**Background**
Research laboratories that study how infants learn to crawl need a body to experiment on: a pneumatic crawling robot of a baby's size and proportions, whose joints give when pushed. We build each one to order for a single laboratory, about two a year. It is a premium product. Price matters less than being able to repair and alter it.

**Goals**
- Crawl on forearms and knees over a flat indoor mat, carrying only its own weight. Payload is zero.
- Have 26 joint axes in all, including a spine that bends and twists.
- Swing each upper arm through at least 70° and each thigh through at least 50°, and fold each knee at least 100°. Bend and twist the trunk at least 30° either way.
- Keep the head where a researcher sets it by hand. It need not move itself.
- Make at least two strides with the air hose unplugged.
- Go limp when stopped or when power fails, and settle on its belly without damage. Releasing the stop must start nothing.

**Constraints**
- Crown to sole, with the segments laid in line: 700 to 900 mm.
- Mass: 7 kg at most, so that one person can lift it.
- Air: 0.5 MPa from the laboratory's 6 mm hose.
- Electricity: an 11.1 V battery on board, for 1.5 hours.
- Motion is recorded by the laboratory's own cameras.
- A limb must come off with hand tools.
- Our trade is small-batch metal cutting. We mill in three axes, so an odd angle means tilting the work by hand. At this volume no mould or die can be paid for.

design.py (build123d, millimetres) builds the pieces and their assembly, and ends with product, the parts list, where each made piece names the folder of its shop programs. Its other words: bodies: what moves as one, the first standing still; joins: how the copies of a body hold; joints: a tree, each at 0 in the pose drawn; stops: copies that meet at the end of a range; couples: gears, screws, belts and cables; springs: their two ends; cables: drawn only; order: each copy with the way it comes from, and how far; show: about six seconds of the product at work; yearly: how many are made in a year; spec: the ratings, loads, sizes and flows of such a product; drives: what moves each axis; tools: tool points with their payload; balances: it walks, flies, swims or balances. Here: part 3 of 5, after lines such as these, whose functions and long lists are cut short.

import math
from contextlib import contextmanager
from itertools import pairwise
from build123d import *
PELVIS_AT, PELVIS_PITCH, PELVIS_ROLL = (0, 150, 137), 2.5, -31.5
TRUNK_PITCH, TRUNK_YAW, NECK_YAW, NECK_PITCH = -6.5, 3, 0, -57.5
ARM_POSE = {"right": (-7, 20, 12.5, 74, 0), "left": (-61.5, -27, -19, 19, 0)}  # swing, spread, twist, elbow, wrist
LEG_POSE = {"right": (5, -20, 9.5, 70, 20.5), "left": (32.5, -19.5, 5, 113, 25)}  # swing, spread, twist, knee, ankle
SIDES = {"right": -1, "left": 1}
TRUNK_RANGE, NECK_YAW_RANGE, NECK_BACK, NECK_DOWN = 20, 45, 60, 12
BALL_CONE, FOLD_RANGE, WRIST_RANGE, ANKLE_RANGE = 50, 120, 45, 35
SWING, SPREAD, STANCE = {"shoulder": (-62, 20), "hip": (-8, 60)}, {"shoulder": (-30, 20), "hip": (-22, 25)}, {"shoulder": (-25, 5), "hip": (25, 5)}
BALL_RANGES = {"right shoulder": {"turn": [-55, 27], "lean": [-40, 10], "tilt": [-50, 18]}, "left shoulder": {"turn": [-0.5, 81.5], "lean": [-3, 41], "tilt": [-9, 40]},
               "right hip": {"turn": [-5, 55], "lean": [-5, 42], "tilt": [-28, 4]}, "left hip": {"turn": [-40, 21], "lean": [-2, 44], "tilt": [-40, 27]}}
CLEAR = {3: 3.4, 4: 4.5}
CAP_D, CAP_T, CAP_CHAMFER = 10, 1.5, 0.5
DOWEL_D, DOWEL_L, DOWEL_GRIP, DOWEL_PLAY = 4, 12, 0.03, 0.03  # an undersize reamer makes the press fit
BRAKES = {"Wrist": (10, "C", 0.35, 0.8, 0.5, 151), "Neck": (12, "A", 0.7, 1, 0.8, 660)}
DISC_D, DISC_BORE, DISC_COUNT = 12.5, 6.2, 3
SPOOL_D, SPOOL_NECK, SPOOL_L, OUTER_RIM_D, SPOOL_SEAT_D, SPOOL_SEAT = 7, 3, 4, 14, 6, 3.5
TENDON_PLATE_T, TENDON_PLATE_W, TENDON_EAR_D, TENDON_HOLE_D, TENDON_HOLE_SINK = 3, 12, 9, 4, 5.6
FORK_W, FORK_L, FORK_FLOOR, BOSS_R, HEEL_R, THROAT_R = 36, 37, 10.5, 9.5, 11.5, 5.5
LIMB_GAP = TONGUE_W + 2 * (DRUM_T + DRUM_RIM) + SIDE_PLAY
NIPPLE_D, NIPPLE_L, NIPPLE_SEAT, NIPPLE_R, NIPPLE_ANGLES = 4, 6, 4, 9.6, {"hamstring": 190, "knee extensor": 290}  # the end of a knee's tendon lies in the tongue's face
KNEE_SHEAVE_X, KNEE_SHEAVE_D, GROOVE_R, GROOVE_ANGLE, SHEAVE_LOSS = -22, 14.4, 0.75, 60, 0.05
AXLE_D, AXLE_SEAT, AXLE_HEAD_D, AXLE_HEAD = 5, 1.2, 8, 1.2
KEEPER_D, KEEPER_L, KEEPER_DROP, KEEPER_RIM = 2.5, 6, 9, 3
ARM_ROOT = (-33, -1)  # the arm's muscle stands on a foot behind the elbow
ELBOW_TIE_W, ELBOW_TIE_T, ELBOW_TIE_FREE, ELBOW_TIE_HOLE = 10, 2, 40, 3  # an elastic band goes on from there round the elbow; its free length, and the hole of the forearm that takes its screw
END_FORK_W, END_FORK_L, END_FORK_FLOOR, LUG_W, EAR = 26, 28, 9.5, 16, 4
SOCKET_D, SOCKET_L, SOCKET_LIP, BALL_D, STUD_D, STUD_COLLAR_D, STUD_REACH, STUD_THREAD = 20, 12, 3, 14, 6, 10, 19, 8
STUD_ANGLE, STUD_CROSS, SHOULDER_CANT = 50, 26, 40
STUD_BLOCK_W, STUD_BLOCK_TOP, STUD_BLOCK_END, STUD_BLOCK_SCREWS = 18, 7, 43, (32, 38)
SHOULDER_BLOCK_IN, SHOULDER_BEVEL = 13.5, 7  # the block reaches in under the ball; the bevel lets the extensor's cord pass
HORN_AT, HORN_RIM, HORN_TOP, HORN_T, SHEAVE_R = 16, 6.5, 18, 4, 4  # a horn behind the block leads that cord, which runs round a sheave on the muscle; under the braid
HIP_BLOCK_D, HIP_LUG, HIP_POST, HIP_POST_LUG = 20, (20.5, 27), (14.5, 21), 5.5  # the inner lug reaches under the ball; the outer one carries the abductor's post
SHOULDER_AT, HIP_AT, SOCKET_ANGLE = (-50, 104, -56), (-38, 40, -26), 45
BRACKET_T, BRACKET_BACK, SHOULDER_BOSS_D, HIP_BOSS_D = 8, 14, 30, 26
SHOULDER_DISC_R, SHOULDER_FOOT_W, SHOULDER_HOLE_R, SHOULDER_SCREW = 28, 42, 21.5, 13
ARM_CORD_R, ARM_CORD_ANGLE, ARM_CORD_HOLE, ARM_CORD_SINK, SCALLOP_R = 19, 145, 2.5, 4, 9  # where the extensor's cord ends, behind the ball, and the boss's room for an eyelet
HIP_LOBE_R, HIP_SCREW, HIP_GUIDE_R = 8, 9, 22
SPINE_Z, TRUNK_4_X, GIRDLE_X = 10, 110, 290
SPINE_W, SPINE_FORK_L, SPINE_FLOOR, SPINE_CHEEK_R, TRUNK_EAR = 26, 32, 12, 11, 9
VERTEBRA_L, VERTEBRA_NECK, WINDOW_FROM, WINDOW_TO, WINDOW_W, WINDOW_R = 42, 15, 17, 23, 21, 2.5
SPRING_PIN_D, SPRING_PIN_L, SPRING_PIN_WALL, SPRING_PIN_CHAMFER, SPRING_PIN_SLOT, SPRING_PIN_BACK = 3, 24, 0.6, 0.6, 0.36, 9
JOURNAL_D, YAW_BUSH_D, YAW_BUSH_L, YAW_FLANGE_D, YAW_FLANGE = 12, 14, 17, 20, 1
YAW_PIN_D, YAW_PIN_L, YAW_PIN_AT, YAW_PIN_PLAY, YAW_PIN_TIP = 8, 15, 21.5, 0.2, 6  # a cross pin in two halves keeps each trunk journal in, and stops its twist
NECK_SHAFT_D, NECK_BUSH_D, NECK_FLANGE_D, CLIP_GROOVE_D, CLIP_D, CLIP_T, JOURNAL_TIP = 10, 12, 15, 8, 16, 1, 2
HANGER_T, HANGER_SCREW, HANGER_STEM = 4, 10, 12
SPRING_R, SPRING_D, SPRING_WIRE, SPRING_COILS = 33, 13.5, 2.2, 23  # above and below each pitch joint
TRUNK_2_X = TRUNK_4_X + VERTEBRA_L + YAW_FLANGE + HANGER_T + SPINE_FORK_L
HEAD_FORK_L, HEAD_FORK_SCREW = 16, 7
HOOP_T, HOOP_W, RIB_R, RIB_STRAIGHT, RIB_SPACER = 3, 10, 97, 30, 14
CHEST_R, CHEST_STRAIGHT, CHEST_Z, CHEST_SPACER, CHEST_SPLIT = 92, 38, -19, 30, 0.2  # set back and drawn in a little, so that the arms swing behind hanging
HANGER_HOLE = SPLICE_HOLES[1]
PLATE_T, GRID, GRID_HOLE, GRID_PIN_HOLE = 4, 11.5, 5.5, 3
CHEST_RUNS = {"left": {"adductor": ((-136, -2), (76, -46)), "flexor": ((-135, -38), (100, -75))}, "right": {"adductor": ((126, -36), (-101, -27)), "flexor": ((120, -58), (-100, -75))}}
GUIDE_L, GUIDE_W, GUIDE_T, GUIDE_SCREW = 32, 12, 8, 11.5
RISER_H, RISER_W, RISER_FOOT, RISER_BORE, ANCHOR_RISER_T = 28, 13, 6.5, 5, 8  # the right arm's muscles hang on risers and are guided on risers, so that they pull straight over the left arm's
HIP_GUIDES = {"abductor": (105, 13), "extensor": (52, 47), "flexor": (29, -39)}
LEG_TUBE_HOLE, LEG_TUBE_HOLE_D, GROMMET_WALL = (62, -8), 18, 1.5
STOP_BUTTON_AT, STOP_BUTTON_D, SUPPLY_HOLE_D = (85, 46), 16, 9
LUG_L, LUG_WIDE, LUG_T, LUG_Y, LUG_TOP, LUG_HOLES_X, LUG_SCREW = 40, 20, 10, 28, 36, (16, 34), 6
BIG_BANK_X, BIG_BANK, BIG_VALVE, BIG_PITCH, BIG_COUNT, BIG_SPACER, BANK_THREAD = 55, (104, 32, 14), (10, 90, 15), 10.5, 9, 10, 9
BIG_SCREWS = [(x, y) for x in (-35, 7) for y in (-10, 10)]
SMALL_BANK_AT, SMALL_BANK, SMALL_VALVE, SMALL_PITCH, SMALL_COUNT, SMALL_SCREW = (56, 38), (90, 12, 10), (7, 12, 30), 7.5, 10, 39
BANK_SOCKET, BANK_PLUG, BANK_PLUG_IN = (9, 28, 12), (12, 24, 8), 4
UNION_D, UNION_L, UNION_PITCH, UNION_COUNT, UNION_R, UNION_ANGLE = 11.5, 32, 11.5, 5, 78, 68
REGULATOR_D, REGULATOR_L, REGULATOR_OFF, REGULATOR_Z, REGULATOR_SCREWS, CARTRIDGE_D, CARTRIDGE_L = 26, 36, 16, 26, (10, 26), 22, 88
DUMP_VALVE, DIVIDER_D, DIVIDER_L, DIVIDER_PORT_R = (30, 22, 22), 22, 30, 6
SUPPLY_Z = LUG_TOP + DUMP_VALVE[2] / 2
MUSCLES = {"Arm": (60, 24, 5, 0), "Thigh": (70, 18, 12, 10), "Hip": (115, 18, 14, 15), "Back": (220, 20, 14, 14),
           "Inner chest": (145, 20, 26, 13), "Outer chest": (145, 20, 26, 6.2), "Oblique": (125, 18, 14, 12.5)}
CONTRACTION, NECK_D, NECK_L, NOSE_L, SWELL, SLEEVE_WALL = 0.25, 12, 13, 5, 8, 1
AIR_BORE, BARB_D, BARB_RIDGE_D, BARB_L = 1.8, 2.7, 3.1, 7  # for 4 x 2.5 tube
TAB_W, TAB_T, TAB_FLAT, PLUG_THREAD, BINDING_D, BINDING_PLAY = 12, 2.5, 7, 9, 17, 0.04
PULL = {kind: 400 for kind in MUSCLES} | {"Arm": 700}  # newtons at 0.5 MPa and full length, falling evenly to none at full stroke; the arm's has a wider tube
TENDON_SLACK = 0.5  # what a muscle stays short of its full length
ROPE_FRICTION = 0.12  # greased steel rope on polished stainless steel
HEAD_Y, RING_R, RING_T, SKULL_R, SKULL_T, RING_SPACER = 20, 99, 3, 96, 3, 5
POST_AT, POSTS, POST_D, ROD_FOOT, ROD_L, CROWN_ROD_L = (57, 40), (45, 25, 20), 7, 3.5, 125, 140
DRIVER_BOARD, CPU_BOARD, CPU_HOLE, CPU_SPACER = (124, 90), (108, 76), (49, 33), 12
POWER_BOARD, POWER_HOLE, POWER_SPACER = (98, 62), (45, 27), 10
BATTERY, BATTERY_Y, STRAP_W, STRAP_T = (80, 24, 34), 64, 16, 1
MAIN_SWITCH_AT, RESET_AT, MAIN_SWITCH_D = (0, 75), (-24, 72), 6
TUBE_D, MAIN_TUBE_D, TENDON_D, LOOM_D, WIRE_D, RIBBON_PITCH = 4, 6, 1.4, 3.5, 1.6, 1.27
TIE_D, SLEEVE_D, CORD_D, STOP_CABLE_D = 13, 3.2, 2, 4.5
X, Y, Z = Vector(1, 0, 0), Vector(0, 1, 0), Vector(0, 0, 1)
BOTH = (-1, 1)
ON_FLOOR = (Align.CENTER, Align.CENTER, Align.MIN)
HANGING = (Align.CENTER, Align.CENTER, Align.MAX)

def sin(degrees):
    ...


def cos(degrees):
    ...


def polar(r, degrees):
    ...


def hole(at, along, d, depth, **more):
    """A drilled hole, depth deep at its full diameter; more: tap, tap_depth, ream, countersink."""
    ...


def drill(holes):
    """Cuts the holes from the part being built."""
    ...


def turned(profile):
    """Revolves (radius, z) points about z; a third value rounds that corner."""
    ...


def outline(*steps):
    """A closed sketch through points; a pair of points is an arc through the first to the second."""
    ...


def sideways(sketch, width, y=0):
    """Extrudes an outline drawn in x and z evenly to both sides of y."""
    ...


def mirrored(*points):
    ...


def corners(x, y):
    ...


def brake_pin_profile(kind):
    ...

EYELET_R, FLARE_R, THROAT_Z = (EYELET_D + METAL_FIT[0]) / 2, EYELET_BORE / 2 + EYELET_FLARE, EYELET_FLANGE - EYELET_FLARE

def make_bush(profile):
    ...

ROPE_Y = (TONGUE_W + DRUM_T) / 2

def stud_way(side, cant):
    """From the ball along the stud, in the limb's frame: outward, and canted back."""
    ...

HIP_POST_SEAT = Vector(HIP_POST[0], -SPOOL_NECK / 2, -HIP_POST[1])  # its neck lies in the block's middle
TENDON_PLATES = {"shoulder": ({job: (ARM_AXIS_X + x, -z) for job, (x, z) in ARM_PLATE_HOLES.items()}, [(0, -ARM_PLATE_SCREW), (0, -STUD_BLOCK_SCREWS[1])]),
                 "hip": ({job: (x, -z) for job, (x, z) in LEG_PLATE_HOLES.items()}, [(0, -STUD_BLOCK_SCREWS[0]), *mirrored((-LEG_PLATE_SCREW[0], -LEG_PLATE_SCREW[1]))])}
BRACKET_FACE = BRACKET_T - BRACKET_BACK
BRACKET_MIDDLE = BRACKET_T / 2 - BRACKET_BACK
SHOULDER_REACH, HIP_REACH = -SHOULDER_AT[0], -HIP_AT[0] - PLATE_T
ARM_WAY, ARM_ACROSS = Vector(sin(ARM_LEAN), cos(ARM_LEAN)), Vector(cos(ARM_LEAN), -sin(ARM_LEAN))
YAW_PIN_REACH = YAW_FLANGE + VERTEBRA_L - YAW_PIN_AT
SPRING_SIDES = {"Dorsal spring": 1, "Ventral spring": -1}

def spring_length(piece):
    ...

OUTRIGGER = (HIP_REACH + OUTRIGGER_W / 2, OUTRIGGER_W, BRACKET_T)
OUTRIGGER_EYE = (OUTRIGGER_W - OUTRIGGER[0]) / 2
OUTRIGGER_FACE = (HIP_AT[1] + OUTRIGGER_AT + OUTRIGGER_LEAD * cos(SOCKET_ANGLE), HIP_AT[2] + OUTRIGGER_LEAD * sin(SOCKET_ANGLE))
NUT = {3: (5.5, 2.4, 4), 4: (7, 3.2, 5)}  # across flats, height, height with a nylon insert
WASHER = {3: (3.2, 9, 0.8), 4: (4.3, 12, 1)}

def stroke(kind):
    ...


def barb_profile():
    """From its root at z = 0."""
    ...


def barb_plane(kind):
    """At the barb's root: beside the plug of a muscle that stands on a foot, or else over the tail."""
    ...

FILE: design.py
def make_muscle(kind):
    """Rubber tube in nylon braid, along x from its anchor screw, with the air barb at its neck."""
    length, d, tail, rise = MUSCLES[kind]
    start, root = tail + NECK_L, tail * bool(rise)
    mouth, r = start + length - stroke(kind) - SWELL, d / 2
    barb = make_bush(barb_profile())
    with BuildPart() as muscle:
        with BuildSketch(Plane.XZ):
            with BuildLine():
                Polyline((start, NECK_D / 2), (root, NECK_D / 2), (root, 0), (start + SWELL, 0),
                         (start + SWELL, r - SLEEVE_WALL), (mouth, r - SLEEVE_WALL), (mouth, r - SLEEVE_WALL + 0.3), (mouth - SWELL, r), (start + SWELL, r))
                TangentArc((start + SWELL, r), (start, NECK_D / 2), tangent=(-1, 0))
            make_face()
        revolve(axis=Axis.X)
        add(barb_plane(kind).location * barb)
        if rise:  # the braid's flattened tail
            sideways(outline((-TAB_W / 2, -rise), (TAB_FLAT, -rise), (tail + 0.1, -NECK_D / 2 - 0.2), (tail + 0.1, -2.5), (TAB_FLAT - 0.5, TAB_T - rise), (-TAB_W / 2, TAB_T - rise)), TAB_W)
            fillet(muscle.edges().filter_by(Axis.Z).group_by(Axis.X)[0], TAB_W / 2 - 0.1)
            drill([hole((0, 0, TAB_T - rise), -Z, CLEAR[3 if length < 100 else 4], TAB_T + 1)])
        else:  # a plug with an M3 thread
            drill([hole((0, 0, 0), X, 3, PLUG_THREAD)])
    return muscle.part


SHEAVE_X = NECK_L + 1.5 + CORD_D / 2 + SHEAVE_R


def make_muscle_end(kind):
    """The part of the muscle that moves as it shortens; its neck begins at x = 0. The tendon's M3 stud is swaged along its whole thread, 10 long, and lies inside the hollow plug,
    where the turning nipple draws it 4 mm either way; only rope leaves the tip."""
    r, back = MUSCLES[kind][1] / 2 - SLEEVE_WALL - 0.05, -SWELL - stroke(kind) - 3
    with BuildPart() as end:
        with BuildSketch(Plane.XZ):
            with BuildLine():
                Polyline((0, NECK_D / 2), (NECK_L, NECK_D / 2), (NECK_L + 1, 3.5), (NECK_L + 1, 0), (-SWELL, 0), (-SWELL, r - SLEEVE_WALL), (back, r - SLEEVE_WALL), (back, r), (-SWELL, r))
                TangentArc((-SWELL, r), (0, NECK_D / 2), tangent=(1, 0))
            make_face()
        revolve(axis=Axis.X)
        if kind == "Arm":
            cheek = SHEAVE_R + 0.5
            sideways(outline((NECK_L + 0.5, -2.5), (SHEAVE_X, -cheek), ((SHEAVE_X + cheek, 0), (SHEAVE_X, cheek)), (NECK_L + 0.5, 2.5)), CORD_D + 4)
            with Locations(Plane.XZ * Pos(SHEAVE_X, 0)):
                Cylinder(SHEAVE_R + CORD_D / 2 + 0.3, CORD_D + 0.4, mode=Mode.SUBTRACT)
                Cylinder(SHEAVE_R - CORD_D / 2, CORD_D + 0.4)
        else:
            with BuildSketch(Plane.YZ.offset(NECK_L + 1)):
                RegularPolygon(NUT[3][0] / 2, 6, major_radius=False)
            extrude(amount=NOSE_L - 1)
    return end.part


# Each bank's coils are wired inside it to one keyed socket, at the end that looks to the head
LARGE_SOCKET = Plane(((BIG_COUNT * BIG_PITCH + 0.5) / 2 + BANK_SOCKET[0], 0, -BIG_BANK[2] - BANK_SOCKET[2] / 2), X, Z)
SMALL_SOCKET = Plane(((SMALL_COUNT * SMALL_PITCH + 0.5) / 2 + BANK_SOCKET[0], 0, SMALL_BANK[2] + BANK_SOCKET[1] / 2), X, Y)


def make_manifold(size, screws, socket):
    """Stands on z = 0 or hangs from it, with its supply port toward +x and M3 holes."""
    way = math.copysign(1, socket.origin.Z)
    with BuildPart() as manifold:
        Box(*size, align=ON_FLOOR if way > 0 else HANGING)
        with Locations(Plane.YZ.offset(size[0] / 2) * Pos(0, way * (size[2] / 2 - 0.2))):
            Cylinder(4.5, 7, align=ON_FLOOR)
        with Locations(socket):
            Box(*BANK_SOCKET, align=(Align.MAX, Align.CENTER, Align.CENTER))
            Box(2 * BANK_PLUG_IN, *BANK_PLUG[1:], mode=Mode.SUBTRACT)
        with Locations(screws):
            Cylinder(1.5, 2 * BANK_THREAD, mode=Mode.SUBTRACT)
    return manifold.part


SMALL_SCREWS = [(k * SMALL_SCREW, 0) for k in BOTH]


def make_bank_plug():
    """Its front lies in the socket, at x below 0."""
    with BuildPart() as plug:
        with Locations((-BANK_PLUG_IN, 0, 0)):
            Box(*BANK_PLUG, align=(Align.MIN, Align.CENTER, Align.CENTER))
        with Locations((BANK_PLUG_IN, 0, BANK_PLUG[2] / 2)):  # latch
            Box(6, 8, 2, align=ON_FLOOR)
    return plug.part


def make_large_valve():
    w, length, h = BIG_VALVE
    with BuildPart() as valve:
        Box(w, length * 0.45, h, align=HANGING)
        with Locations([(0, k * length * 0.36, -1) for k in BOTH]):  # the two coils
            Box(w - 0.6, length * 0.28, h - 3, align=HANGING)
        with Locations([(0, k * length * 0.26, 2 - h) for k in BOTH]):  # manual overrides
            Cylinder(2, 1.5, align=HANGING)
    return valve.part


def make_valve_elbow():
    with BuildPart() as elbow:
        Cylinder(3.5, 7, align=HANGING)
        with Locations(Plane.XZ.offset(4) * Pos(0, -7)):
            Cylinder(4.5, 18, align=HANGING)
    return elbow.part


def make_small_valve():
    w, depth, h = SMALL_VALVE
    with BuildPart() as valve:
        Box(w, depth, h * 0.7, align=ON_FLOOR)
        Box(w - 1, depth - 3, h, align=ON_FLOOR)
        Cylinder(1.75, h + 1.5, align=ON_FLOOR)  # manual override
    return valve.part


PIPE_THREAD, PIPE_PITCH, PIPE_L = 9.728, 0.907, 6  # G1/8
DIVIDER_PORTS = [polar(DIVIDER_PORT_R, a) for a in (270, 150, 30)]


def make_air_divider():
    """Along z; its thread points down, and three push-in collars up."""
    with BuildPart() as divider:
        Cylinder(PIPE_THREAD / 2, PIPE_L, align=HANGING)
        with BuildSketch():
            RegularPolygon(7, 6, major_radius=False)
        extrude(amount=6)
        turned([(0, 6), (7, 6), (DIVIDER_D / 2, 12), (DIVIDER_D / 2, DIVIDER_L - 2), (0, DIVIDER_L - 2)])
        with Locations([(*at, DIVIDER_L) for at in DIVIDER_PORTS]):
            Cylinder(4.5, 2, align=HANGING)
            Cylinder(TUBE_D / 2, 14, align=HANGING, mode=Mode.SUBTRACT)
    return divider.part


def make_union():
    r, half = UNION_D / 2, UNION_L / 2
    side = [(2, half), (r - 0.5, half), (r - 0.5, half - 1.2), (3.2, half - 1.2), (3.2, half - 3), (r - 0.1, half - 3), (r - 0.1, 4), (2, 4)]
    with BuildPart() as union:
        Box(UNION_D, 8, 8)
        for k in BOTH:
            turned([(a, k * b) for a, b in side][::k])
        Cylinder(1.6, UNION_D, rotation=(0, 90, 0), mode=Mode.SUBTRACT)
    return union.part


CARTRIDGE_THREAD, CARTRIDGE_PITCH, CARTRIDGE_IN = 9.525, 1.058, 9  # 3/8-24 UNF
REGULATOR_OUTLET = (REGULATOR_OFF - 8, LUG_Y, SUPPLY_Z - REGULATOR_Z)

def make_regulator():
    """Upright, so that only gas reaches it from the cartridge below; its foot looks to +x, and the hose plugs in on top."""
    with BuildPart() as regulator:
        Cylinder(REGULATOR_D / 2, REGULATOR_L, align=ON_FLOOR)
        with Locations((0, 0, REGULATOR_L / 2)):
            Box(REGULATOR_OFF, 16, REGULATOR_L - 8, align=(Align.MIN, Align.CENTER, Align.CENTER))
        with Locations(Plane.XZ * Pos(0, REGULATOR_OUTLET[2])):  # outlet elbow
            Cylinder(5, LUG_Y, align=HANGING)
        with Locations(Plane(REGULATOR_OUTLET, z_dir=X)):
            Cylinder(6, 18, align=HANGING)
        Cylinder(6, REGULATOR_L + 6, align=ON_FLOOR)
        with Locations((0, 0, REGULATOR_L + 6)):
            Cylinder(MAIN_TUBE_D / 2, 12, align=HANGING, mode=Mode.SUBTRACT)
        Cylinder(CARTRIDGE_THREAD / 2, CARTRIDGE_IN, align=ON_FLOOR, mode=Mode.SUBTRACT)
        drill([hole((REGULATOR_OFF, 0, z), -X, 4, 9) for z in REGULATOR_SCREWS])
    return regulator.part


def make_cartridge():
    r, neck = CARTRIDGE_D / 2, CARTRIDGE_THREAD / 2
    with BuildPart() as cartridge:
        with BuildSketch(Plane.XZ):
            with BuildLine():
                Polyline((0, 0), (neck, 0), (neck, 11), (r - 2, 18), (r, 25), (r, CARTRIDGE_L - r))
                RadiusArc((r, CARTRIDGE_L - r), (0, CARTRIDGE_L), -r)
                Line((0, CARTRIDGE_L), (0, 0))
            make_face()
        revolve(axis=Axis.Z)
    return cartridge.part


DUMP_SCREWS = [x - sum(LUG_HOLES_X) / 2 for x in LUG_HOLES_X]
DUMP_INLET, DUMP_COIL = 8, (20, 20, 18)


def make_dump_valve():
    """On its mounting face z = 0, with a push-in inlet toward -x, the G1/8 outlet toward +x, and its coil on top."""
    length, _, high = DUMP_VALVE
    with BuildPart() as valve:
        Box(*DUMP_VALVE, align=ON_FLOOR)
        with Locations((0, 0, high)):
            Box(*DUMP_COIL, align=ON_FLOOR)
            Cylinder(4, DUMP_COIL[2] + 3, align=ON_FLOOR)  # exhaust
        with Locations(Plane((-length / 2, 0, high / 2), z_dir=-X)):
            Cylinder(6, DUMP_INLET, align=ON_FLOOR)
        drill([hole((length / 2, 0, high / 2), -X, PIPE_THREAD, PIPE_L + 1), *(hole((x, 0, 0), Z, 4, 5) for x in DUMP_SCREWS)])
    return valve.part


STOP_BUTTON_DEPTH = 34


def make_stop_button():
    """The panel's face is z = 0."""
    r = STOP_BUTTON_D / 2
    with BuildPart() as button:
        turned([(0, -28), (r - 0.5, -28), (r - 0.5, -12), (r, -12), (r, 0), (10, 0), (10, 5), (7, 5), (7, 13), (15, 13), (15, 27, 6), (0, 27)])
        with Locations([(*at, -28) for at in corners(3.5, 3)]):
            Box(0.5, 2.8, STOP_BUTTON_DEPTH - 28, align=HANGING)
    return button.part


MAIN_SWITCH_DEPTH = 14


def make_main_switch():
    """Bears under the panel at z = 0."""
    with BuildPart() as switch:
        Box(13, 8, MAIN_SWITCH_DEPTH - 4, align=HANGING)
        with Locations([(k * 4.7, 0, 0) for k in BOTH]):
            Box(0.8, 2, MAIN_SWITCH_DEPTH, align=HANGING)
        Cylinder(MAIN_SWITCH_D / 2, 8, align=ON_FLOOR)
        with Locations(Pos(0, 0, 6) * Rot(0, 6, 0)):
            Cylinder(1.4, 12, align=ON_FLOOR)
    return switch.part


def make_reset_button():
    """Bears under the panel at z = 0."""
    with BuildPart() as button:
        turned([(0, 4 - MAIN_SWITCH_DEPTH), (4.5, 4 - MAIN_SWITCH_DEPTH), (4.5, 0), (MAIN_SWITCH_D / 2, 0), (MAIN_SWITCH_D / 2, 8), (2, 8), (2, 12, 1), (0, 12)])
        with Locations([(k * 2.5, 0, 0) for k in BOTH]):
            Box(0.8, 2, MAIN_SWITCH_DEPTH, align=HANGING)
    return button.part


def make_panel_nut(d, flats, height):
    with BuildPart() as nut:
        with BuildSketch():
            RegularPolygon(flats / 2, 6, major_radius=False)
            Circle(d / 2, mode=Mode.SUBTRACT)
        extrude(amount=height)
    return nut.part


def make_grommet():
    r, lip = LEG_TUBE_HOLE_D / 2, GROMMET_WALL
    with BuildPart() as grommet:
        turned([(r - lip, -lip), (r + 0.8, -lip), (r + 0.8, 0), (r, 0), (r, PLATE_T), (r + lip, PLATE_T), (r + lip, PLATE_T + lip), (r - lip, PLATE_T + lip)])
    return grommet.part


def make_battery():
    with BuildPart() as battery:
        Box(*BATTERY, align=ON_FLOOR)
        fillet(battery.edges().filter_by(Axis.X), 3)
    return battery.part


def make_battery_strap():
    high = BATTERY[2] + SKULL_T
    with BuildPart() as strap:
        with Locations((0, 0, high / 2 - SKULL_T)):
            Box(STRAP_W, BATTERY[1] + 2 * STRAP_T, high + 2 * STRAP_T)
            Box(STRAP_W, BATTERY[1], high, mode=Mode.SUBTRACT)
    return strap.part


def make_connector(size):
    with BuildPart() as connector:
        Box(*size)
        with Locations((0, 0, size[2] / 2)):  # latch
            Box(10, 5, 2, align=ON_FLOOR)
    return connector.part


# ---------------------------------------------------------------- list of pieces

PIECES = {}


def made(material, finish, *names):
    for name in names:
        PIECES[name] = {"folder": name.lower().replace(" ", "_"), "material": material, "finish": finish}


def bought(name, what, material=None, finish=None, grams=None, threads=()):
    entry = {"bought": what, "material": material, "finish": finish, "grams": grams}
    entry["threads"] = [{"male": male, "d": d, "pitch": pitch, "from": a, "to": b} for male, d, pitch, a, b in threads]
    PIECES[name] = {key: value for key, value in entry.items() if value}


made("aluminium 7075-T6", "aluminium", "Pelvis plate", "Girdle plate", "Rib hanger", "Waist hanger", "Chest hanger", "Rib hoop", "Middle hoop", "Chest hoop half", "Muscle foot",
     "Girdle stiffener", "Guide riser", "Anchor riser", "Pelvis post")
made("aluminium 6061-T6", "aluminium", "Hip bracket", "Shoulder bracket", "Rail", "Rail tie", "Muscle lug", "Valve tray", "Guide bar", "Outrigger",
     "Spine fork", "Vertebra", "Neck vertebra", "Head fork", "Splice bar", "Head ring",
     "Right shoulder block", "Left shoulder block", "Hip block", "Upper bar", "Lower bar", "Limb fork", "Knee fork", "Limb tongue", "End fork", "Hand", "Foot lug", "Foot plate")
made("alloy steel 42CrMo4", "blackened steel", "Waist shaft", "Girdle shaft", "Spine pin")  # bar as bought, quenched and tempered
made("stainless steel 303", "stainless steel", "Long pin", "Short pin", "Neck pin", "Pivot cap", "Tendon post", "Outer post", "Yaw pin", "Tendon eyelet", "Short eyelet", "Sheave axle")
made("stainless steel 304", "stainless steel", "Arm tendon plate", "Leg tendon plate")
made("acetal (POM)", "black plastic", "Friction bush", "Limb bush")
made("acetal (POM)", "white plastic", "Eye", "Eye block")
made("phosphor bronze", "bronze", "Spine bush", "Neck bush", "Knee bush", "Knee sheave")
made("spring steel", "steel", *SPRING_SIDES)
made("acrylic", "clear", "Skull plate", "Crown plate")
made("foam", "black foam", "Elbow pad", "Knee pad")
made("foam", "#d8b47c foam", "Toe pad")
made("FR4", "green plastic", "Driver board", "Controller board")
made("FR4", "#c4a064 plastic", "Power board")

# Screws without a lock nut are set with medium thread locker, or with varnish where they pass acrylic; neither is listed
SCREWS = {"Black screw M3x10": ("ISO4762", 3, 10), "Black screw M3x14": ("ISO4762", 3, 14), "Black screw M3x6": ("ISO4762", 3, 6),
          "Black screw M3x30": ("ISO4762", 3, 30), "Black button screw M3x10": ("ISO7380", 3, 10), "Black button screw M3x12": ("ISO7380", 3, 12),
          "Black button screw M3x16": ("ISO7380", 3, 16), "Black button screw M3x20": ("ISO7380", 3, 20), "Cap screw M4x14": ("ISO4762", 4, 14),
          "Cap screw M3x8": ("ISO4762", 3, 8), "Cap screw M3x20": ("ISO4762", 3, 20), "Cap screw M3x25": ("ISO4762", 3, 25), "Cap screw M3x30": ("ISO4762", 3, 30),
          "Cap screw M3x35": ("ISO4762", 3, 35), "Cap screw M3x50": ("ISO4762", 3, 50), "Cap screw M4x12": ("ISO4762", 4, 12),
          "Button screw M3x8": ("ISO7380", 3, 8), "Button screw M3x10": ("ISO7380", 3, 10), "Button screw M3x12": ("ISO7380", 3, 12), "Button screw M3x16": ("ISO7380", 3, 16),
          "Button screw M4x14": ("ISO7380", 4, 14), "Button screw M4x20": ("ISO7380", 4, 20),
          "Flat screw M3x8": ("ISO10642", 3, 8), "Flat screw M3x10": ("ISO10642", 3, 10), "Flat screw M4x12": ("ISO10642", 4, 12)}
for name, (standard, d, length) in SCREWS.items():
    bought(name, f"{standard} M{d}x{length}", finish="blackened steel" if name.startswith("Black") else "stainless steel")
bought("Nut M3", "ISO4032 M3")
for d in NUT:
    bought(f"Lock nut M{d}", f"ISO10511 M{d}")
    bought(f"Washer M{d}", f"large washer ISO7093 M{d}, {WASHER[d][1]} x {WASHER[d][2]}, zinc steel", "steel", "zinc steel")
UNION_ROD_L = 70
for name, length in (("Head rod", ROD_L), ("Crown rod", CROWN_ROD_L), ("Union rod", UNION_ROD_L)):
    bought(name, f"ROD M3x{length}", finish="stainless steel")
bought("Spring pin", f"slotted spring pin ISO 8752 {SPRING_PIN_D} x {SPRING_PIN_L}, heavy duty, 6.32 kN", "spring steel", "blackened steel")
for name in ("Stop pin", "Dowel pin"):
    bought(name, f"hardened dowel pin {DOWEL_D} m6 x {DOWEL_L}, steel, ISO 8734", "steel", "ground steel")
bought("Keeper pin", f"ISO2338 {KEEPER_D}x{KEEPER_L}", finish="stainless steel")
bought("Yaw bush", f"flanged steel bush lined with PTFE, {JOURNAL_D} x {YAW_BUSH_D} x {YAW_BUSH_L}, flange {YAW_FLANGE_D}", "steel", "zinc steel", 6)
for kind, (_, series, t, _, _, newtons) in BRAKES.items():
    bought(f"{kind} disc spring", f"disc spring DIN 2093 {series}, {DISC_D} x {DISC_BORE} x {t}, {newtons} N", "spring steel", "blackened steel")
    PIECES[f"{kind} disc spring"]["flexible"] = True
bought("Neck brake screw", "ISO4026 M4x8")
bought("Shaft clip", f"DIN6799 {CLIP_GROOVE_D}")
for length in (SPOOL_NECK, RING_SPACER, BIG_SPACER, CHEST_SPACER, RIB_SPACER):
    bought(f"Metal spacer {length}", f"aluminium round spacer M3 x {length}, plain, outside 6", "aluminium", "aluminium")
for length in (POWER_SPACER, CPU_SPACER, *POSTS):
    bought(f"White spacer {length}", f"round spacer M3 x {length}, bore 3.2, outside {POST_D}, nylon", "pa6", "white plastic")
BALL_JOINT = f"ball joint {SOCKET_D} x {SOCKET_L}, hardened M6 stud in a brass seat, {2 * BALL_CONE} degree cone"
bought("Ball socket", BALL_JOINT, "brass", "brass", 20)
bought("Ball stud", BALL_JOINT, "steel", "stainless steel", 17, [(True, 6, 1, [0, 0, STUD_REACH], [0, 0, STUD_REACH + STUD_THREAD])])
for kind, (length, d, tail, rise) in MUSCLES.items():
    ends = f"tail {tail} x {rise}, tendon adjuster inside the plug" if rise else f"M3 plug, sheave {2 * SHEAVE_R}"
    unit = f"McKibben air muscle actuator {d} x {length}, {ends}, rubber tube in nylon braid, {PULL[kind]} N at 0.5 MPa, 25% stroke"
    bought(f"{kind} muscle", unit, "rubber", "black fabric", round(8 + length * d / 200), [(False, 3, 0.5, [0, 0, 0], [PLUG_THREAD, 0, 0])] * (rise == 0))
    bought(f"{kind} muscle end", unit, "rubber", "black fabric", round(5 + length * d / 500))
for side in SIDES:
    bought(f"{side.title()} elbow tie", f"elastic band, latex {ELBOW_TIE_W} x {ELBOW_TIE_T} in black braid, {ELBOW_TIE_FREE} between its two holes", "rubber", "black fabric", 1.2)
bought("Braid tab", "end of a nylon braid, folded and fused round its hole", "fabric", "black fabric", 0.4)
bought("Rope nipple", f"barrel nipple {NIPPLE_D} x {NIPPLE_L}, swaged on the rope", "brass", "brass")
bought("Muscle binding", "white adhesive tape, 13 wide", "PVC", "white plastic", 1.2)
bought("Foot wrap", "tan packing tape, 50 wide", "PVC", "#d8b47c plastic", 12)
BANK_FITTINGS = "manual overrides, a non-return valve from each outlet to a relief gallery apart from the supply, a normally open 2/2 valve of 0.5 W that shuts that gallery, and a keyed multi-pin plug"
LARGE_BANK = f"manifold of {BIG_COUNT} solenoid valves 5/3, closed centre, 10 mm, 12 V 0.35 W, second outlet plugged, with {BANK_FITTINGS}"
SMALL_BANK_UNIT = f"manifold of {SMALL_COUNT} solenoid valves 2/2, in fill and vent pairs, 7 mm, 12 V 0.5 W, with {BANK_FITTINGS}"
bought("Large manifold", LARGE_BANK, "aluminium", "aluminium", 120, [(False, 3, 0.5, [*at, 0], [*at, -BANK_THREAD]) for at in BIG_SCREWS])
bought("Large valve", LARGE_BANK, "zinc", "#3c4660 plastic", 50)
bought("Valve elbow", LARGE_BANK, "brass", "black plastic", 4)
bought("Large bank relief valve", LARGE_BANK, "PBT-GF30", "dark grey plastic", 6)
bought("Large bank plug", LARGE_BANK, "pa6", "white plastic", 3)
bought("Small manifold", SMALL_BANK_UNIT, "aluminium", "aluminium", 30, [(False, 3, 0.5, [*at, 0], [*at, BANK_THREAD]) for at in SMALL_SCREWS])
bought("Small valve", SMALL_BANK_UNIT, "PBT-GF30", "dark grey plastic", 6)
bought("Small bank relief valve", SMALL_BANK_UNIT, "PBT-GF30", "dark grey plastic", 6)
bought("Small bank plug", SMALL_BANK_UNIT, "pa6", "white plastic", 3)
bought("Air divider", "push-in triple branch, G1/8 to three 4 mm tubes", "PBT-GF30", "black plastic", 16, [(True, PIPE_THREAD, PIPE_PITCH, [0, 0, 0], [0, 0, -PIPE_L])])
bought("Union", "push-in straight union, 4 mm tube, with mounting hole", "PBT-GF30", "white plastic", 4.5)
bought("Regulator", "CO2 pressure regulator 0.5 MPa, with relief valve and a checked push-in inlet for a 6 mm hose", "brass", "dark grey paint", 150,
       [*((False, 4, 0.7, [REGULATOR_OFF, 0, z], [REGULATOR_OFF - 9, 0, z]) for z in REGULATOR_SCREWS), (False, CARTRIDGE_THREAD, CARTRIDGE_PITCH, [0, 0, 0], [0, 0, CARTRIDGE_IN])])
bought("CO2 cartridge", "CO2 cartridge 16 g, 3/8-24 UNF", "steel", "zinc steel", 58, [(True, CARTRIDGE_THREAD, CARTRIDGE_PITCH, [0, 0, 0], [0, 0, CARTRIDGE_IN])])
bought("Dump valve", "pneumatic solenoid valve 3/2, G1/8, 12 V 2 W, vents its outlet at rest", "aluminium", "black plastic", 75,
       [*((False, 4, 0.7, [x, 0, 0], [x, 0, 5]) for x in DUMP_SCREWS), (False, PIPE_THREAD, PIPE_PITCH, *([DUMP_VALVE[0] / 2 - x, 0, DUMP_VALVE[2] / 2] for x in (0, PIPE_L + 1)))])
bought("Stop button", "emergency stop button 16 mm, red mushroom, latching, two NC contacts 3 A, for panels to 6 mm", "plastic", "#c81e1e plastic", 18, [(True, STOP_BUTTON_D, 1, [0, 0, 0], [0, 0, -12])])
bought("Stop button nut", "panel nut M16 x 1, 19 across flats", "plastic", "black plastic", 1, [(False, STOP_BUTTON_D, 1, [0, 0, 0], [0, 0, 4])])
bought("Main switch", "miniature toggle switch, on-off, 3 A, M6 x 0.75 bush", "brass", "nickel", 4, [(True, MAIN_SWITCH_D, 0.75, [0, 0, 0], [0, 0, 8])])
bought("Reset button", "miniature push button, blue, momentary, NO contact 1 A, M6 x 0.75 bush", "brass", "#2a48b8 plastic", 3, [(True, MAIN_SWITCH_D, 0.75, [0, 0, 0], [0, 0, 8])])
for name in ("Main switch nut", "Reset button nut"):
    bought(name, "panel nut M6 x 0.75, 8 across flats", "brass", "nickel", 0.4, [(False, MAIN_SWITCH_D, 0.75, [0, 0, 0], [0, 0, 2])])
bought("Grommet", f"rubber grommet for a hole of {LEG_TUBE_HOLE_D} in {PLATE_T} mm plate", "rubber", "black rubber", 1)
bought("Battery", "lithium polymer battery 3S 11.1 V 1800 mAh, with protection board and thermistor", "plastic", "black plastic", 140)
bought("Battery strap", "hook-and-loop strap, 16 wide", "fabric", "black fabric", 2)
bought("Valve connector", "wire-to-wire connector, 10 ways, 3 A, with coding keys, each set differently", "pa6", "white plastic", 2.5)
bought("Lead connector", "keyed wire-to-wire connector, 3 ways, 5 A", "pa6", "white plastic", 3)
bought("Battery connector", "XT30 plug and socket, keyed, 15 A", "pa6", "#e8b820 plastic", 2)

# ---------------------------------------------------------------- putting together

PLACES, FRAMES, BODIES, RANGES, ENDS = {}, {}, {"pelvis": []}, {}, {}
JOINS, JOINTS, STOPS, COUPLES, DRIVES, SPRINGS, CABLES, STEPS = [], [], [], [], [], [], [], [[]]
ACROSS = Plane(origin=(0, 0, 0), x_dir=Y, z_dir=X).location  # a plate across the trunk, whose x runs to the head, y to the left and z to the back


def facing(at, z, x=None):
    return Plane(origin=Vector(at), z_dir=z, x_dir=x).location


def spot(place, *point):
    return (place * Pos(*point)).position


def way_in(place, way):
    return spot(place, Vector(way)) - place.position


def numbers(vector):
    return [round(v, 4) for v in vector]


def copy_of(piece, body, place):
    PLACES.setdefault(piece, []).append(place)
    name = f"{piece}-{len(PLACES[piece])}"
    BODIES.setdefault(body, []).append(name)
    return name


def step(names, way, travel):
    STEPS[-1].append({"put": names, "from": numbers(way), "travel": travel})


def reroute(*moves):
    """Gives the last step a way of several moves, from its place outward."""
    STEPS[-1][-1] = {"put": STEPS[-1][-1]["put"], "path": [numbers(move) for move in moves]}


def put(piece, body, place, way=Z, travel=30, join=None):
    """Adds a copy, which comes from way in its own coordinates; join: (copy, how)."""
    name = copy_of(piece, body, place)
    if way is None:
        STEPS[-1].append({"put": [name], "in_place": "wound"})
    else:
        step([name], way_in(place, way), travel)
    if join:
        JOINS.append([name, *join])
    return name


@contextmanager
def aside(way, travel):
    """What is put inside is built on the bench first, and then comes from way."""
    STEPS.append([])
    yield
    steps = STEPS.pop()
    group = steps[0]["put"][0].lower() + " group"
    STEPS[-1].append({"group": group, "steps": steps})
    step(["@" + group], way, travel)


def screw(piece, body, place, at, out, nut_at=None, washer=False, deep=0, spacer=0):
    """A screw whose head bears at at and faces out; nut_at: the grip, if it takes a nut, which is a lock nut where the screw is long enough."""
    _, d, length = SCREWS[piece]
    seat = place * facing(at, out)
    if spacer:
        put(f"Metal spacer {spacer}", body, seat * Pos(0, 0, -spacer), travel=8)
    if washer:
        put(f"Washer M{d}", body, seat, travel=8)
    name = put(piece, body, seat * Pos(0, 0, WASHER[d][2] * washer), travel=length + 3 + deep)
    if nut_at:
        locking = length - nut_at - WASHER[d][2] * washer >= NUT[d][2]
        put(f"Lock nut M{d}" if locking else f"Nut M{d}", body, seat * facing((0, 0, -nut_at), -Z), travel=max(length - nut_at, 3) + 2)
    return name


def hinge(name, on, moves, place, axis, drawn, lo, hi, **more):
    RANGES[name] = (lo - drawn, hi - drawn)
    JOINTS.append({"name": name, "type": "hinge", "on": on, "moves": moves, "at": numbers(place.position), "axis": numbers(way_in(place, axis)), "range": list(RANGES[name]), **more})


def stopped(name, *between):
    STOPS.extend({"joint": name, "at": end, "between": list(between)} for end in RANGES[name])


def bushed(piece, body, place, width, bush):
    """A tongue with its two bushes."""
    name = put(piece, body, place)
    return name, [put(bush, body, place * facing((0, k * width / 2, 0), k * Y), travel=10, join=(name, "press")) for k in BOTH]


def capped(body, place, ends, deep=0):
    """ends: the y of the pin's ends; deep: how much further the way in is, where the hinge lies between plates."""
    for k, y in zip(BOTH, ends):
        put("Pivot cap", body, place * facing((0, y, 0), k * Y), travel=6 + deep)
        screw("Button screw M3x8", body, place, (0, y + k * CAP_T, 0), k * Y, deep=deep)


def pinned(pin, body, place, width):
    put(pin, body, place * facing((0, 0, 0), Y), travel=width + 3)
    capped(body, place, (-width / 2, width / 2))


def braked(pin, kind, body, place, deep=0):
    """A friction hinge's pin, and its disc springs back to back, each squeezed to its fitted height."""
    *_, free, fitted, _ = BRAKES[kind]
    profile = brake_pin_profile(kind)
    put(pin, body, place * facing((0, 0, 0), Y), travel=END_FORK_W + 6 + deep)
    for i in range(DISC_COUNT):
        turn = (-1) ** i
        put(f"{kind} disc spring", body, place * facing((0, turn * free / 2 - END_FORK_W / 2 - (i + 0.5) * fitted, 0), -turn * Y), turn * Z, 6 + deep)
    capped(body, place, (profile[0][1], profile[-1][1]), deep)


def setting(kind, length, ends, drawn, *reached):
    """How a muscle works. length(angle): what lies between its anchor and its tendon's end, as its axis turns between its ends;
    drawn: that length in the pose; reached: other lengths that it must allow. It is set to be just short of its full length at the longest of them all."""
    angles = [ends[0] + (ends[1] - ends[0]) * i / 10 for i in range(11)]
    full = max(drawn, *reached, *map(length, angles)) + TENDON_SLACK
    torques = [PULL[kind] * (1 - (full - length(a)) / stroke(kind)) * abs(math.degrees(length(a + 0.5) - length(a - 0.5))) / 1000 for a in angles]
    return {"kind": kind, "short": full - drawn, "ratio": (length(ends[0]) - length(ends[1])) / (ends[1] - ends[0]), "torques": torques}


def add_muscle(name, work, body, seat, joint, sense=1, way=Z, travel=30, swing=0, joints=1, aim=None):
    """seat: at the anchor screw, x along the muscle; work: its setting; sense: -1 where the joint counts the other way.
    swing: the degrees that its tail bends for each degree of the spine's first joint; joints: how many share its stroke; aim: the point toward which it rises."""
    kind, short = work["kind"], work["short"]
    length, _, tail, rise = MUSCLES[kind]
    anchored, body = body, f"{name} sleeve" if swing else body
    ratio = sense * work["ratio"] / joints
    out, back = sorted(ratio * end for end in RANGES[joint])
    ratio *= min(1, short / -out, (stroke(kind) - short) / back)
    far = spot(seat.inverse(), aim) - Z * rise if aim else X
    fixed = seat * Rot(0, -math.degrees(math.atan2(far.Z, far.X)), 0) * Pos(0, 0, rise)
    moving = fixed * Pos(tail + NECK_L + length - short, 0, 0)
    with aside(way_in(seat, way), travel):
        pair = [copy_of(f"{kind} muscle", body, fixed), copy_of(f"{kind} muscle end", name, moving)]
        step(pair, way_in(seat, Z), 30)
        put("Muscle binding", body, fixed * facing((tail + 0.2, 0, 0), X), None, join=(pair[0], "glue"))
        put("Muscle binding", name, moving * facing((0.2, 0, 0), X), None, join=(pair[1], "glue"))
    if swing:
        FRAMES[body] = fixed
        hinge(name + " swing", anchored, body, fixed * Pos(tail, 0, 0), Y, 0, *sorted(swing * end for end in RANGES["trunk 4 pitch"]), flexes=pair[0])
        COUPLES.append({"follows": name + " swing", "drive": "trunk 4 pitch", "ratio": swing, "cable": True})  # its tendon draws it round
    JOINTS.append({"name": name + " stroke", "type": "slide", "on": body, "moves": name, "at": numbers(moving.position), "axis": numbers(way_in(fixed, -X)), "range": [-short, stroke(kind) - short]})
    COUPLES.append({"follows": name + " stroke", "drive": joint, "ratio": ratio, "cable": True})
    barb = fixed * barb_plane(kind).location
    FRAMES[name] = moving
    ENDS[name] = {"by": pair, "torques": [torque / joints for torque in work["torques"]], "barb": (body, spot(barb, 0, 0, BARB_L), way_in(barb, -Z)), "tip": (name, spot(moving, NECK_L + NOSE_L, 0, 0), way_in(fixed, X))}


def drive(joint, muscle, speed, wrap=0, loss=0):
    """Rated in the middle of the range, after what wrap degrees of rope in eyelets take, and a sheave's loss. A muscle only pulls: the other muscles on that joint bring it back."""
    torques, share = ENDS[muscle]["torques"], math.exp(-ROPE_FRICTION * math.radians(wrap)) * (1 - loss)
    DRIVES.append({"joint": joint, "by": ENDS[muscle]["by"], "rated": round(torques[len(torques) // 2] * share, 1), "peak": round(max(torques) * share, 1), "speed": speed})


def anchor(at, out, toward):
    """A muscle's seat on a face, aimed at a point over that face."""
    along = Vector(toward) - Vector(at)
    return facing(at, out, along - out * along.dot(out))


def bracket_place(ball, side):
    return facing((ball[0], side * ball[1], ball[2]), (0, side * cos(SOCKET_ANGLE), -sin(SOCKET_ANGLE)), X)


def hoop_spacers(body, face, top, length, piece, head, grip):
    """Two spacers from a hanger's face to a hoop; head: where their screws' heads lie, counted from that face."""
    for x, y in mirrored((HANGER_HOLE, top)):
        put(f"Metal spacer {abs(length)}", body, face * Pos(x, y, min(length, 0)), Y)
        screw(piece, body, face, (x, y, head), Z * math.copysign(1, head), grip)


def spine_fork(body, place, shaft, hanger):
    """On the bench a fork with its hanger slides on a shaft's spigot, and is pinned. Gives the fork, and the hanger's face."""
    with aside(way_in(place, -Z), 25):
        fork = put("Spine fork", body, place)
        back = place * Pos(0, 0, SPINE_FORK_L + HANGER_T) * Rot(0, 90, 0) * ACROSS
        put(hanger, body, back, -Z)
        for at in corners(HANGER_SCREW, HANGER_SCREW):
            screw("Flat screw M3x10", body, back, (*at, 0), -Z)
    pin = put("Spring pin", body, place * facing((-SPRING_PIN_L / 2, 0, SPINE_FORK_L - SPRING_PIN_BACK), -X), Z, join=(fork, "press"))
    JOINS.append([pin, shaft, "press"])
    return fork, back * Pos(0, 0, HANGER_T)


def vertebra(piece, body, place):
    name, bushes = bushed(piece, body, place, LUG_W, "Spine bush" if piece == "Vertebra" else "Friction bush")
    put("Yaw bush" if piece == "Vertebra" else "Neck bush", body, place * facing((0, 0, -VERTEBRA_L), -Z, -X), travel=25, join=(name, "press"))
    return name, bushes


def yaw_pin(body, x):
    """x: where the journal's shoulder lies on that body."""
    place = FRAMES[body] * Pos(x - YAW_PIN_REACH, 0, 0)
    halves = [put("Yaw pin", body, place * facing((0, 0, 0), k * Y), travel=YAW_PIN_L) for k in BOTH]
    screw("Cap screw M3x35", body, place, (0, YAW_PIN_L, 0), Y, 2 * YAW_PIN_L)
    return halves[0]


def hook_springs(rear, front, joint, bent, reach):
    """From the hanger behind a pitch joint to the one that lies reach ahead of it."""
    for piece, k in SPRING_SIDES.items():
        a, b = spot(joint, -SPINE_FORK_L - HANGER_T, 0, k * SPRING_R), spot(bent, reach + HANGER_T, 0, k * SPRING_R)
        half = (b - a).normalized() * spring_length(piece) / 2
        a, b = (a + b) / 2 - half, (a + b) / 2 + half
        SPRINGS.append({"copy": put(piece, rear, facing(a, half, way_in(joint, Y)), k * Y, 20), "from": [rear, numbers(a)], "to": [front, numbers(b)]})


# The bodies of the trunk and the head
UPRIGHT = Rot(0, -90, 0)
pelvis = FRAMES["pelvis"] = Pos(PELVIS_AT) * Rot(0, 0, -90) * Rot(0, PELVIS_PITCH, 0) * Rot(PELVIS_ROLL, 0, 0)
trunk_4 = pelvis * Pos(TRUNK_4_X, 0, SPINE_Z)
lumbar = FRAMES["lumbar"] = trunk_4 * Rot(0, TRUNK_PITCH, 0)
waist = FRAMES["waist"] = lumbar * Pos(TRUNK_2_X - TRUNK_4_X, 0, 0) * Rot(TRUNK_YAW, 0, 0)
chest = FRAMES["chest"] = waist * Rot(0, TRUNK_PITCH, 0)
girdle = FRAMES["girdle"] = chest * Pos(GIRDLE_X - TRUNK_2_X, 0, 0) * Rot(TRUNK_YAW, 0, 0)
neck = FRAMES["neck"] = girdle * Pos(PLATE_T + YAW_FLANGE + VERTEBRA_L, 0, 0) * Rot(NECK_YAW, 0, 0)
nod = neck * Rot(0, NECK_PITCH, 0)
head = FRAMES["head"] = nod * Pos(HEAD_FORK_L + RING_T, 0, -HEAD_Y) * ACROSS
hinge("trunk 4 pitch", "pelvis", "lumbar", trunk_4, Y, TRUNK_PITCH, -TRUNK_RANGE, TRUNK_RANGE, lifted=True)
hinge("trunk 3 yaw", "lumbar", "waist", lumbar * Pos(VERTEBRA_L - 10, 0, 0), X, TRUNK_YAW, -TRUNK_RANGE, TRUNK_RANGE, lifted=True)
hinge("trunk 2 pitch", "waist", "chest", waist, Y, TRUNK_PITCH, -TRUNK_RANGE, TRUNK_RANGE)
hinge("trunk 1 yaw", "chest", "girdle", chest * Pos(VERTEBRA_L - 10, 0, 0), X, TRUNK_YAW, -TRUNK_RANGE, TRUNK_RANGE)
# The trunk's muscles span two joints each and set their sum. The springs centre both pitch joints and the waist's twist, and so share it out.

# The limbs' frames and ball joints
LIMBS, BALLS = {}, {}
BALL_NAMES, POSES = {"arm": "shoulder", "leg": "hip"}, {"shoulder": ARM_POSE, "hip": LEG_POSE}
LEFT_ARM_BACK = {"left shoulder.turn": 40}
PASSIVE = {"holds_by": "load", "lifted": True}  # the elbows have no muscle: the push of the floor folds them, and their ties straighten them. A limb has its whole range only off the floor.


def limb_turn(swing, spread, twist=0):
    return Rot(0, swing, 0) * Rot(spread, 0, 0) * Rot(0, 0, twist)


def bar_offset(side, cant):
    way = stud_way(side, cant)
    return Pos(way.X * STUD_CROSS, way.Y * STUD_CROSS)


for side, k in SIDES.items():
    for limb, parent, ball_at, cant in (("arm", "girdle", SHOULDER_AT, SHOULDER_CANT), ("leg", "pelvis", HIP_AT, 0)):
        swing, spread, twist, fold, tip = POSES[BALL_NAMES[limb]][side]
        name, upper = f"{side} {BALL_NAMES[limb]}", f"{side} " + ("upper arm" if limb == "arm" else "thigh")
        ball = FRAMES[parent] * Pos(ball_at[0], k * ball_at[1], ball_at[2]) * limb_turn(swing, spread, twist)
        FRAMES[upper] = ball * bar_offset(k, cant)
        LIMBS[side, limb] = (name, parent, upper, FRAMES[parent] * bracket_place(ball_at, k), ball * facing((0, 0, 0), stud_way(k, cant)), fold, tip)
        RANGES.update({f"{name}.{axis}": ends for axis, ends in BALL_RANGES[name].items()})
        BALLS[name] = {"name": name, "type": "ball", "on": parent, "moves": upper, "at": numbers(ball.position), "axis": numbers(way_in(FRAMES[parent], Y)), "range": BALL_RANGES[name], "lifted": True}
        JOINTS.append(BALLS[name])
BALLS["right shoulder"]["after"] = {"right elbow": -35}


def outrigger_place(k):
    """Its face z = 0 looks at the thigh."""
    return facing((-PLATE_T - OUTRIGGER[0] / 2, k * OUTRIGGER_FACE[0], OUTRIGGER_FACE[1]), (0, k * cos(SOCKET_ANGLE), sin(SOCKET_ANGLE)), X)


def eyelets(side):
    """The guides that each tendon of that side passes, in turn, on the pelvis or the girdle: one eyelet, or two back to back. A rope leaves each guide over a flange."""
    k = SIDES[side]
    pair = lambda place, high, low: [place * Pos(0, 0, high), place * facing((0, 0, low), -Z)]
    guides = {f"hip {job}": [[ACROSS * facing((k * y, z, -PLATE_T), -Z)]] for job, (y, z) in HIP_GUIDES.items()}
    guides["hip extensor"].append(pair(bracket_place(HIP_AT, k) * Pos(-HIP_GUIDE_R, 0), BRACKET_FACE, -BRACKET_BACK)[::-1])
    guides["hip abductor"].append(pair(outrigger_place(k) * Pos(OUTRIGGER_EYE, 0), BRACKET_T, 0))
    guides |= {f"shoulder {job}": [pair(ACROSS * Pos(at), PLATE_T + (GUIDE_T if side == "left" else RISER_H), 0)] for job, (_, at) in CHEST_RUNS[side].items()}
    guides["shoulder adductor"].append(pair(bracket_place(SHOULDER_AT, k) * Pos(0, k * SHOULDER_HOLE_R), BRACKET_FACE, -BRACKET_BACK)[::-1])
    return guides


def press_eyelets(body, places, holder, piece="Tendon eyelet"):
    for place in places:
        put(piece, body, FRAMES[body] * place, travel=8, join=(holder, "press"))


# About the stance no tendon has more than 1 mm of lever on a limb's twist, which the friction of the ball's seat holds: each ends at the axis of twist, or pulls in a plane through it.
# Toward the ends of the ranges the extensors have up to 5 mm, and twist a lifted limb until their own ends come into line. On the floor, the forearm or shank holds it.
TENDON_FACES, ROPE_R = {"shoulder": SHOULDER_BLOCK_IN, "hip": HIP_LUG[0]}, (SPOOL_D + TENDON_D) / 2 + 0.05


def tendon_plate_place(ball, k):
    """On the inner side of the block, with its middle at z = 0."""
    return Plane.XZ.offset(k * (TENDON_FACES[ball] + TENDON_PLATE_T / 2)).location


def post_place(ball, k):
    """The hip abductor's post lies along the axis about which the thigh spreads, so that the rope stays in the plane of its neck."""
    return facing((-k * HIP_POST_SEAT.Y, k * HIP_POST[0], -HIP_POST[1]), -k * X, Z) if ball == "hip" else facing((0, k * STUD_BLOCK_W / 2, -STUD_BLOCK_SCREWS[0]), k * Y, X)

def tendon_end(job, k):
    """On the thigh or upper arm: the middle of a plate's hole, or of a post's neck."""
    ball, muscle = job.split()
    return post_place(ball, k) * Pos(0, 0, SPOOL_NECK / 2) if muscle == "abductor" else tendon_plate_place(ball, k) * Pos(TENDON_PLATES[ball][0][muscle])


def horn_eyelet(k):
    return Pos(-HORN_AT, -k * SHEAVE_R, -HORN_TOP)


def arm_root(k):
    """The seat of the arm's muscle, about the elbow's pivot; its barb looks inward."""
    return facing((ARM_ROOT[0], 0, ARM_ROOT[1]), -k * Y, (ARM_WAY.X, 0, ARM_WAY.Y))


def cord_anchor(k):
    return bracket_place(SHOULDER_AT, k) * Pos(*polar(ARM_CORD_R, -k * ARM_CORD_ANGLE), BRACKET_FACE)


def round_flare(place, toward, side=1):
    """From an eyelet's throat to a point: the degrees that a rope turns on the flare, and its length. side is 1 for the flange's."""
    far = spot(place.inverse(), toward)
    out, rise = math.hypot(far.X, far.Y) - FLARE_R, side * (far.Z - THROAT_Z)
    reach = math.hypot(out, rise)
    turn = math.atan2(rise, -out) % math.tau - math.acos(FLARE_R / reach)
    return math.degrees(turn), FLARE_R * turn + math.sqrt(reach**2 - FLARE_R**2)


def tangent(place, r, point, sense):
    """The angle at which a rope from point meets a drum that it goes round in that sense."""
    far = spot(place.inverse(), point)
    return math.degrees(math.atan2(far.Y, far.X) + sense * math.acos(r / math.hypot(far.X, far.Y)))


def ball_span(side, job):
    """Gives the length of a tendon from its last eyelet to its end, by swing, spread and twist as a left limb counts them. The arm's own muscle moves half as far as its cord."""
    k, ball = SIDES[side], job.split()[0]
    (x, y, z), cant = (SHOULDER_AT, SHOULDER_CANT) if ball == "shoulder" else (HIP_AT, 0)
    limb = lambda swing, spread, twist=0: Pos(x, k * y, z) * limb_turn(swing, k * spread, k * twist) * bar_offset(k, cant)
    if job == "shoulder extensor":
        return lambda angles: round_flare(limb(*angles) * horn_eyelet(k), cord_anchor(k).position)[1] / 2
    guide, end = eyelets(side)[job][-1][-1], tendon_end(job, k)
    wrap = lambda at: ROPE_R * math.radians(tangent(at, ROPE_R, guide.position, -1)) if job == "hip abductor" else 0
    return lambda angles: round_flare(guide, (limb(*angles) * end).position)[1] + wrap(limb(*angles) * end)


def ball_setting(side, job, kind):
    """Flexor and extensor swing the limb. They draw a thigh in, against its abductor; the extensor draws an arm out, against its adductor."""
    (ball, muscle), span = job.split(), ball_span(side, job)
    poses = {name: (swing, k * spread, k * twist) for name, k in SIDES.items() for swing, spread, twist, *_ in [POSES[ball][name]]}
    swing, spread = STANCE[ball]
    ends, turned_to = (SWING[ball], lambda a: (a, spread)) if muscle in ("flexor", "extensor") else (SPREAD[ball], lambda a: (swing, a))
    return setting(kind, lambda a: span(turned_to(a)), ends, span(poses[side]), *map(span, poses.values()), *(span((a, b)) for a in SWING[ball] for b in SPREAD[ball] if muscle == "adductor"))


def ball_bracket(side, limb):
    """An arm is screwed to its bracket on the bench."""
    name, parent, upper, socket, stud, _, _ = LIMBS[side, limb]
    reach, spread, piece, job = (SHOULDER_REACH, SHOULDER_SCREW, "Flat screw M4x12", "shoulder adductor") if limb == "arm" else (HIP_REACH, HIP_SCREW, "Cap screw M4x12", "hip extensor")
    with aside(way_in(socket, -X), 20):
        bracket = put("Shoulder bracket" if limb == "arm" else "Hip bracket", parent, socket)
        pair = [copy_of("Ball socket", parent, socket), copy_of("Ball stud", upper, stud)]
        step(pair, way_in(socket, Z), 15)
        JOINS.append([pair[0], bracket, "press"])
        press_eyelets(parent, eyelets(side)[job][1], bracket)
        put("Dowel pin", parent, socket * facing((reach + PLATE_T - DOWEL_L, 0, BRACKET_MIDDLE), X), travel=12, join=(bracket, "press"))
        BALLS[name]["holds_by"] = pair
        if limb == "arm":
            build_limb(side, limb)
    for k in BOTH:
        screw(piece, parent, socket, (reach + PLATE_T, k * spread, BRACKET_MIDDLE), X)


def knee_sheave(body, pivot, fork):
    """Its rope is laid in the groove before the axle is screwed on."""
    inward = lambda y, z=0: pivot * facing((KNEE_SHEAVE_X, y, z), -Y)
    put("Keeper pin", body, inward(FORK_W / 2, -KEEPER_DROP), -Z, 8, (fork, "press"))
    with aside(way_in(pivot, -Y), 8):
        put("Sheave axle", body, inward(LIMB_GAP / 2 + AXLE_SEAT))
        put("Knee sheave", body, inward(ROPE_Y), -Z, 8)
    screw("Black screw M3x6", body, pivot, (KNEE_SHEAVE_X, FORK_W / 2, 0), Y)
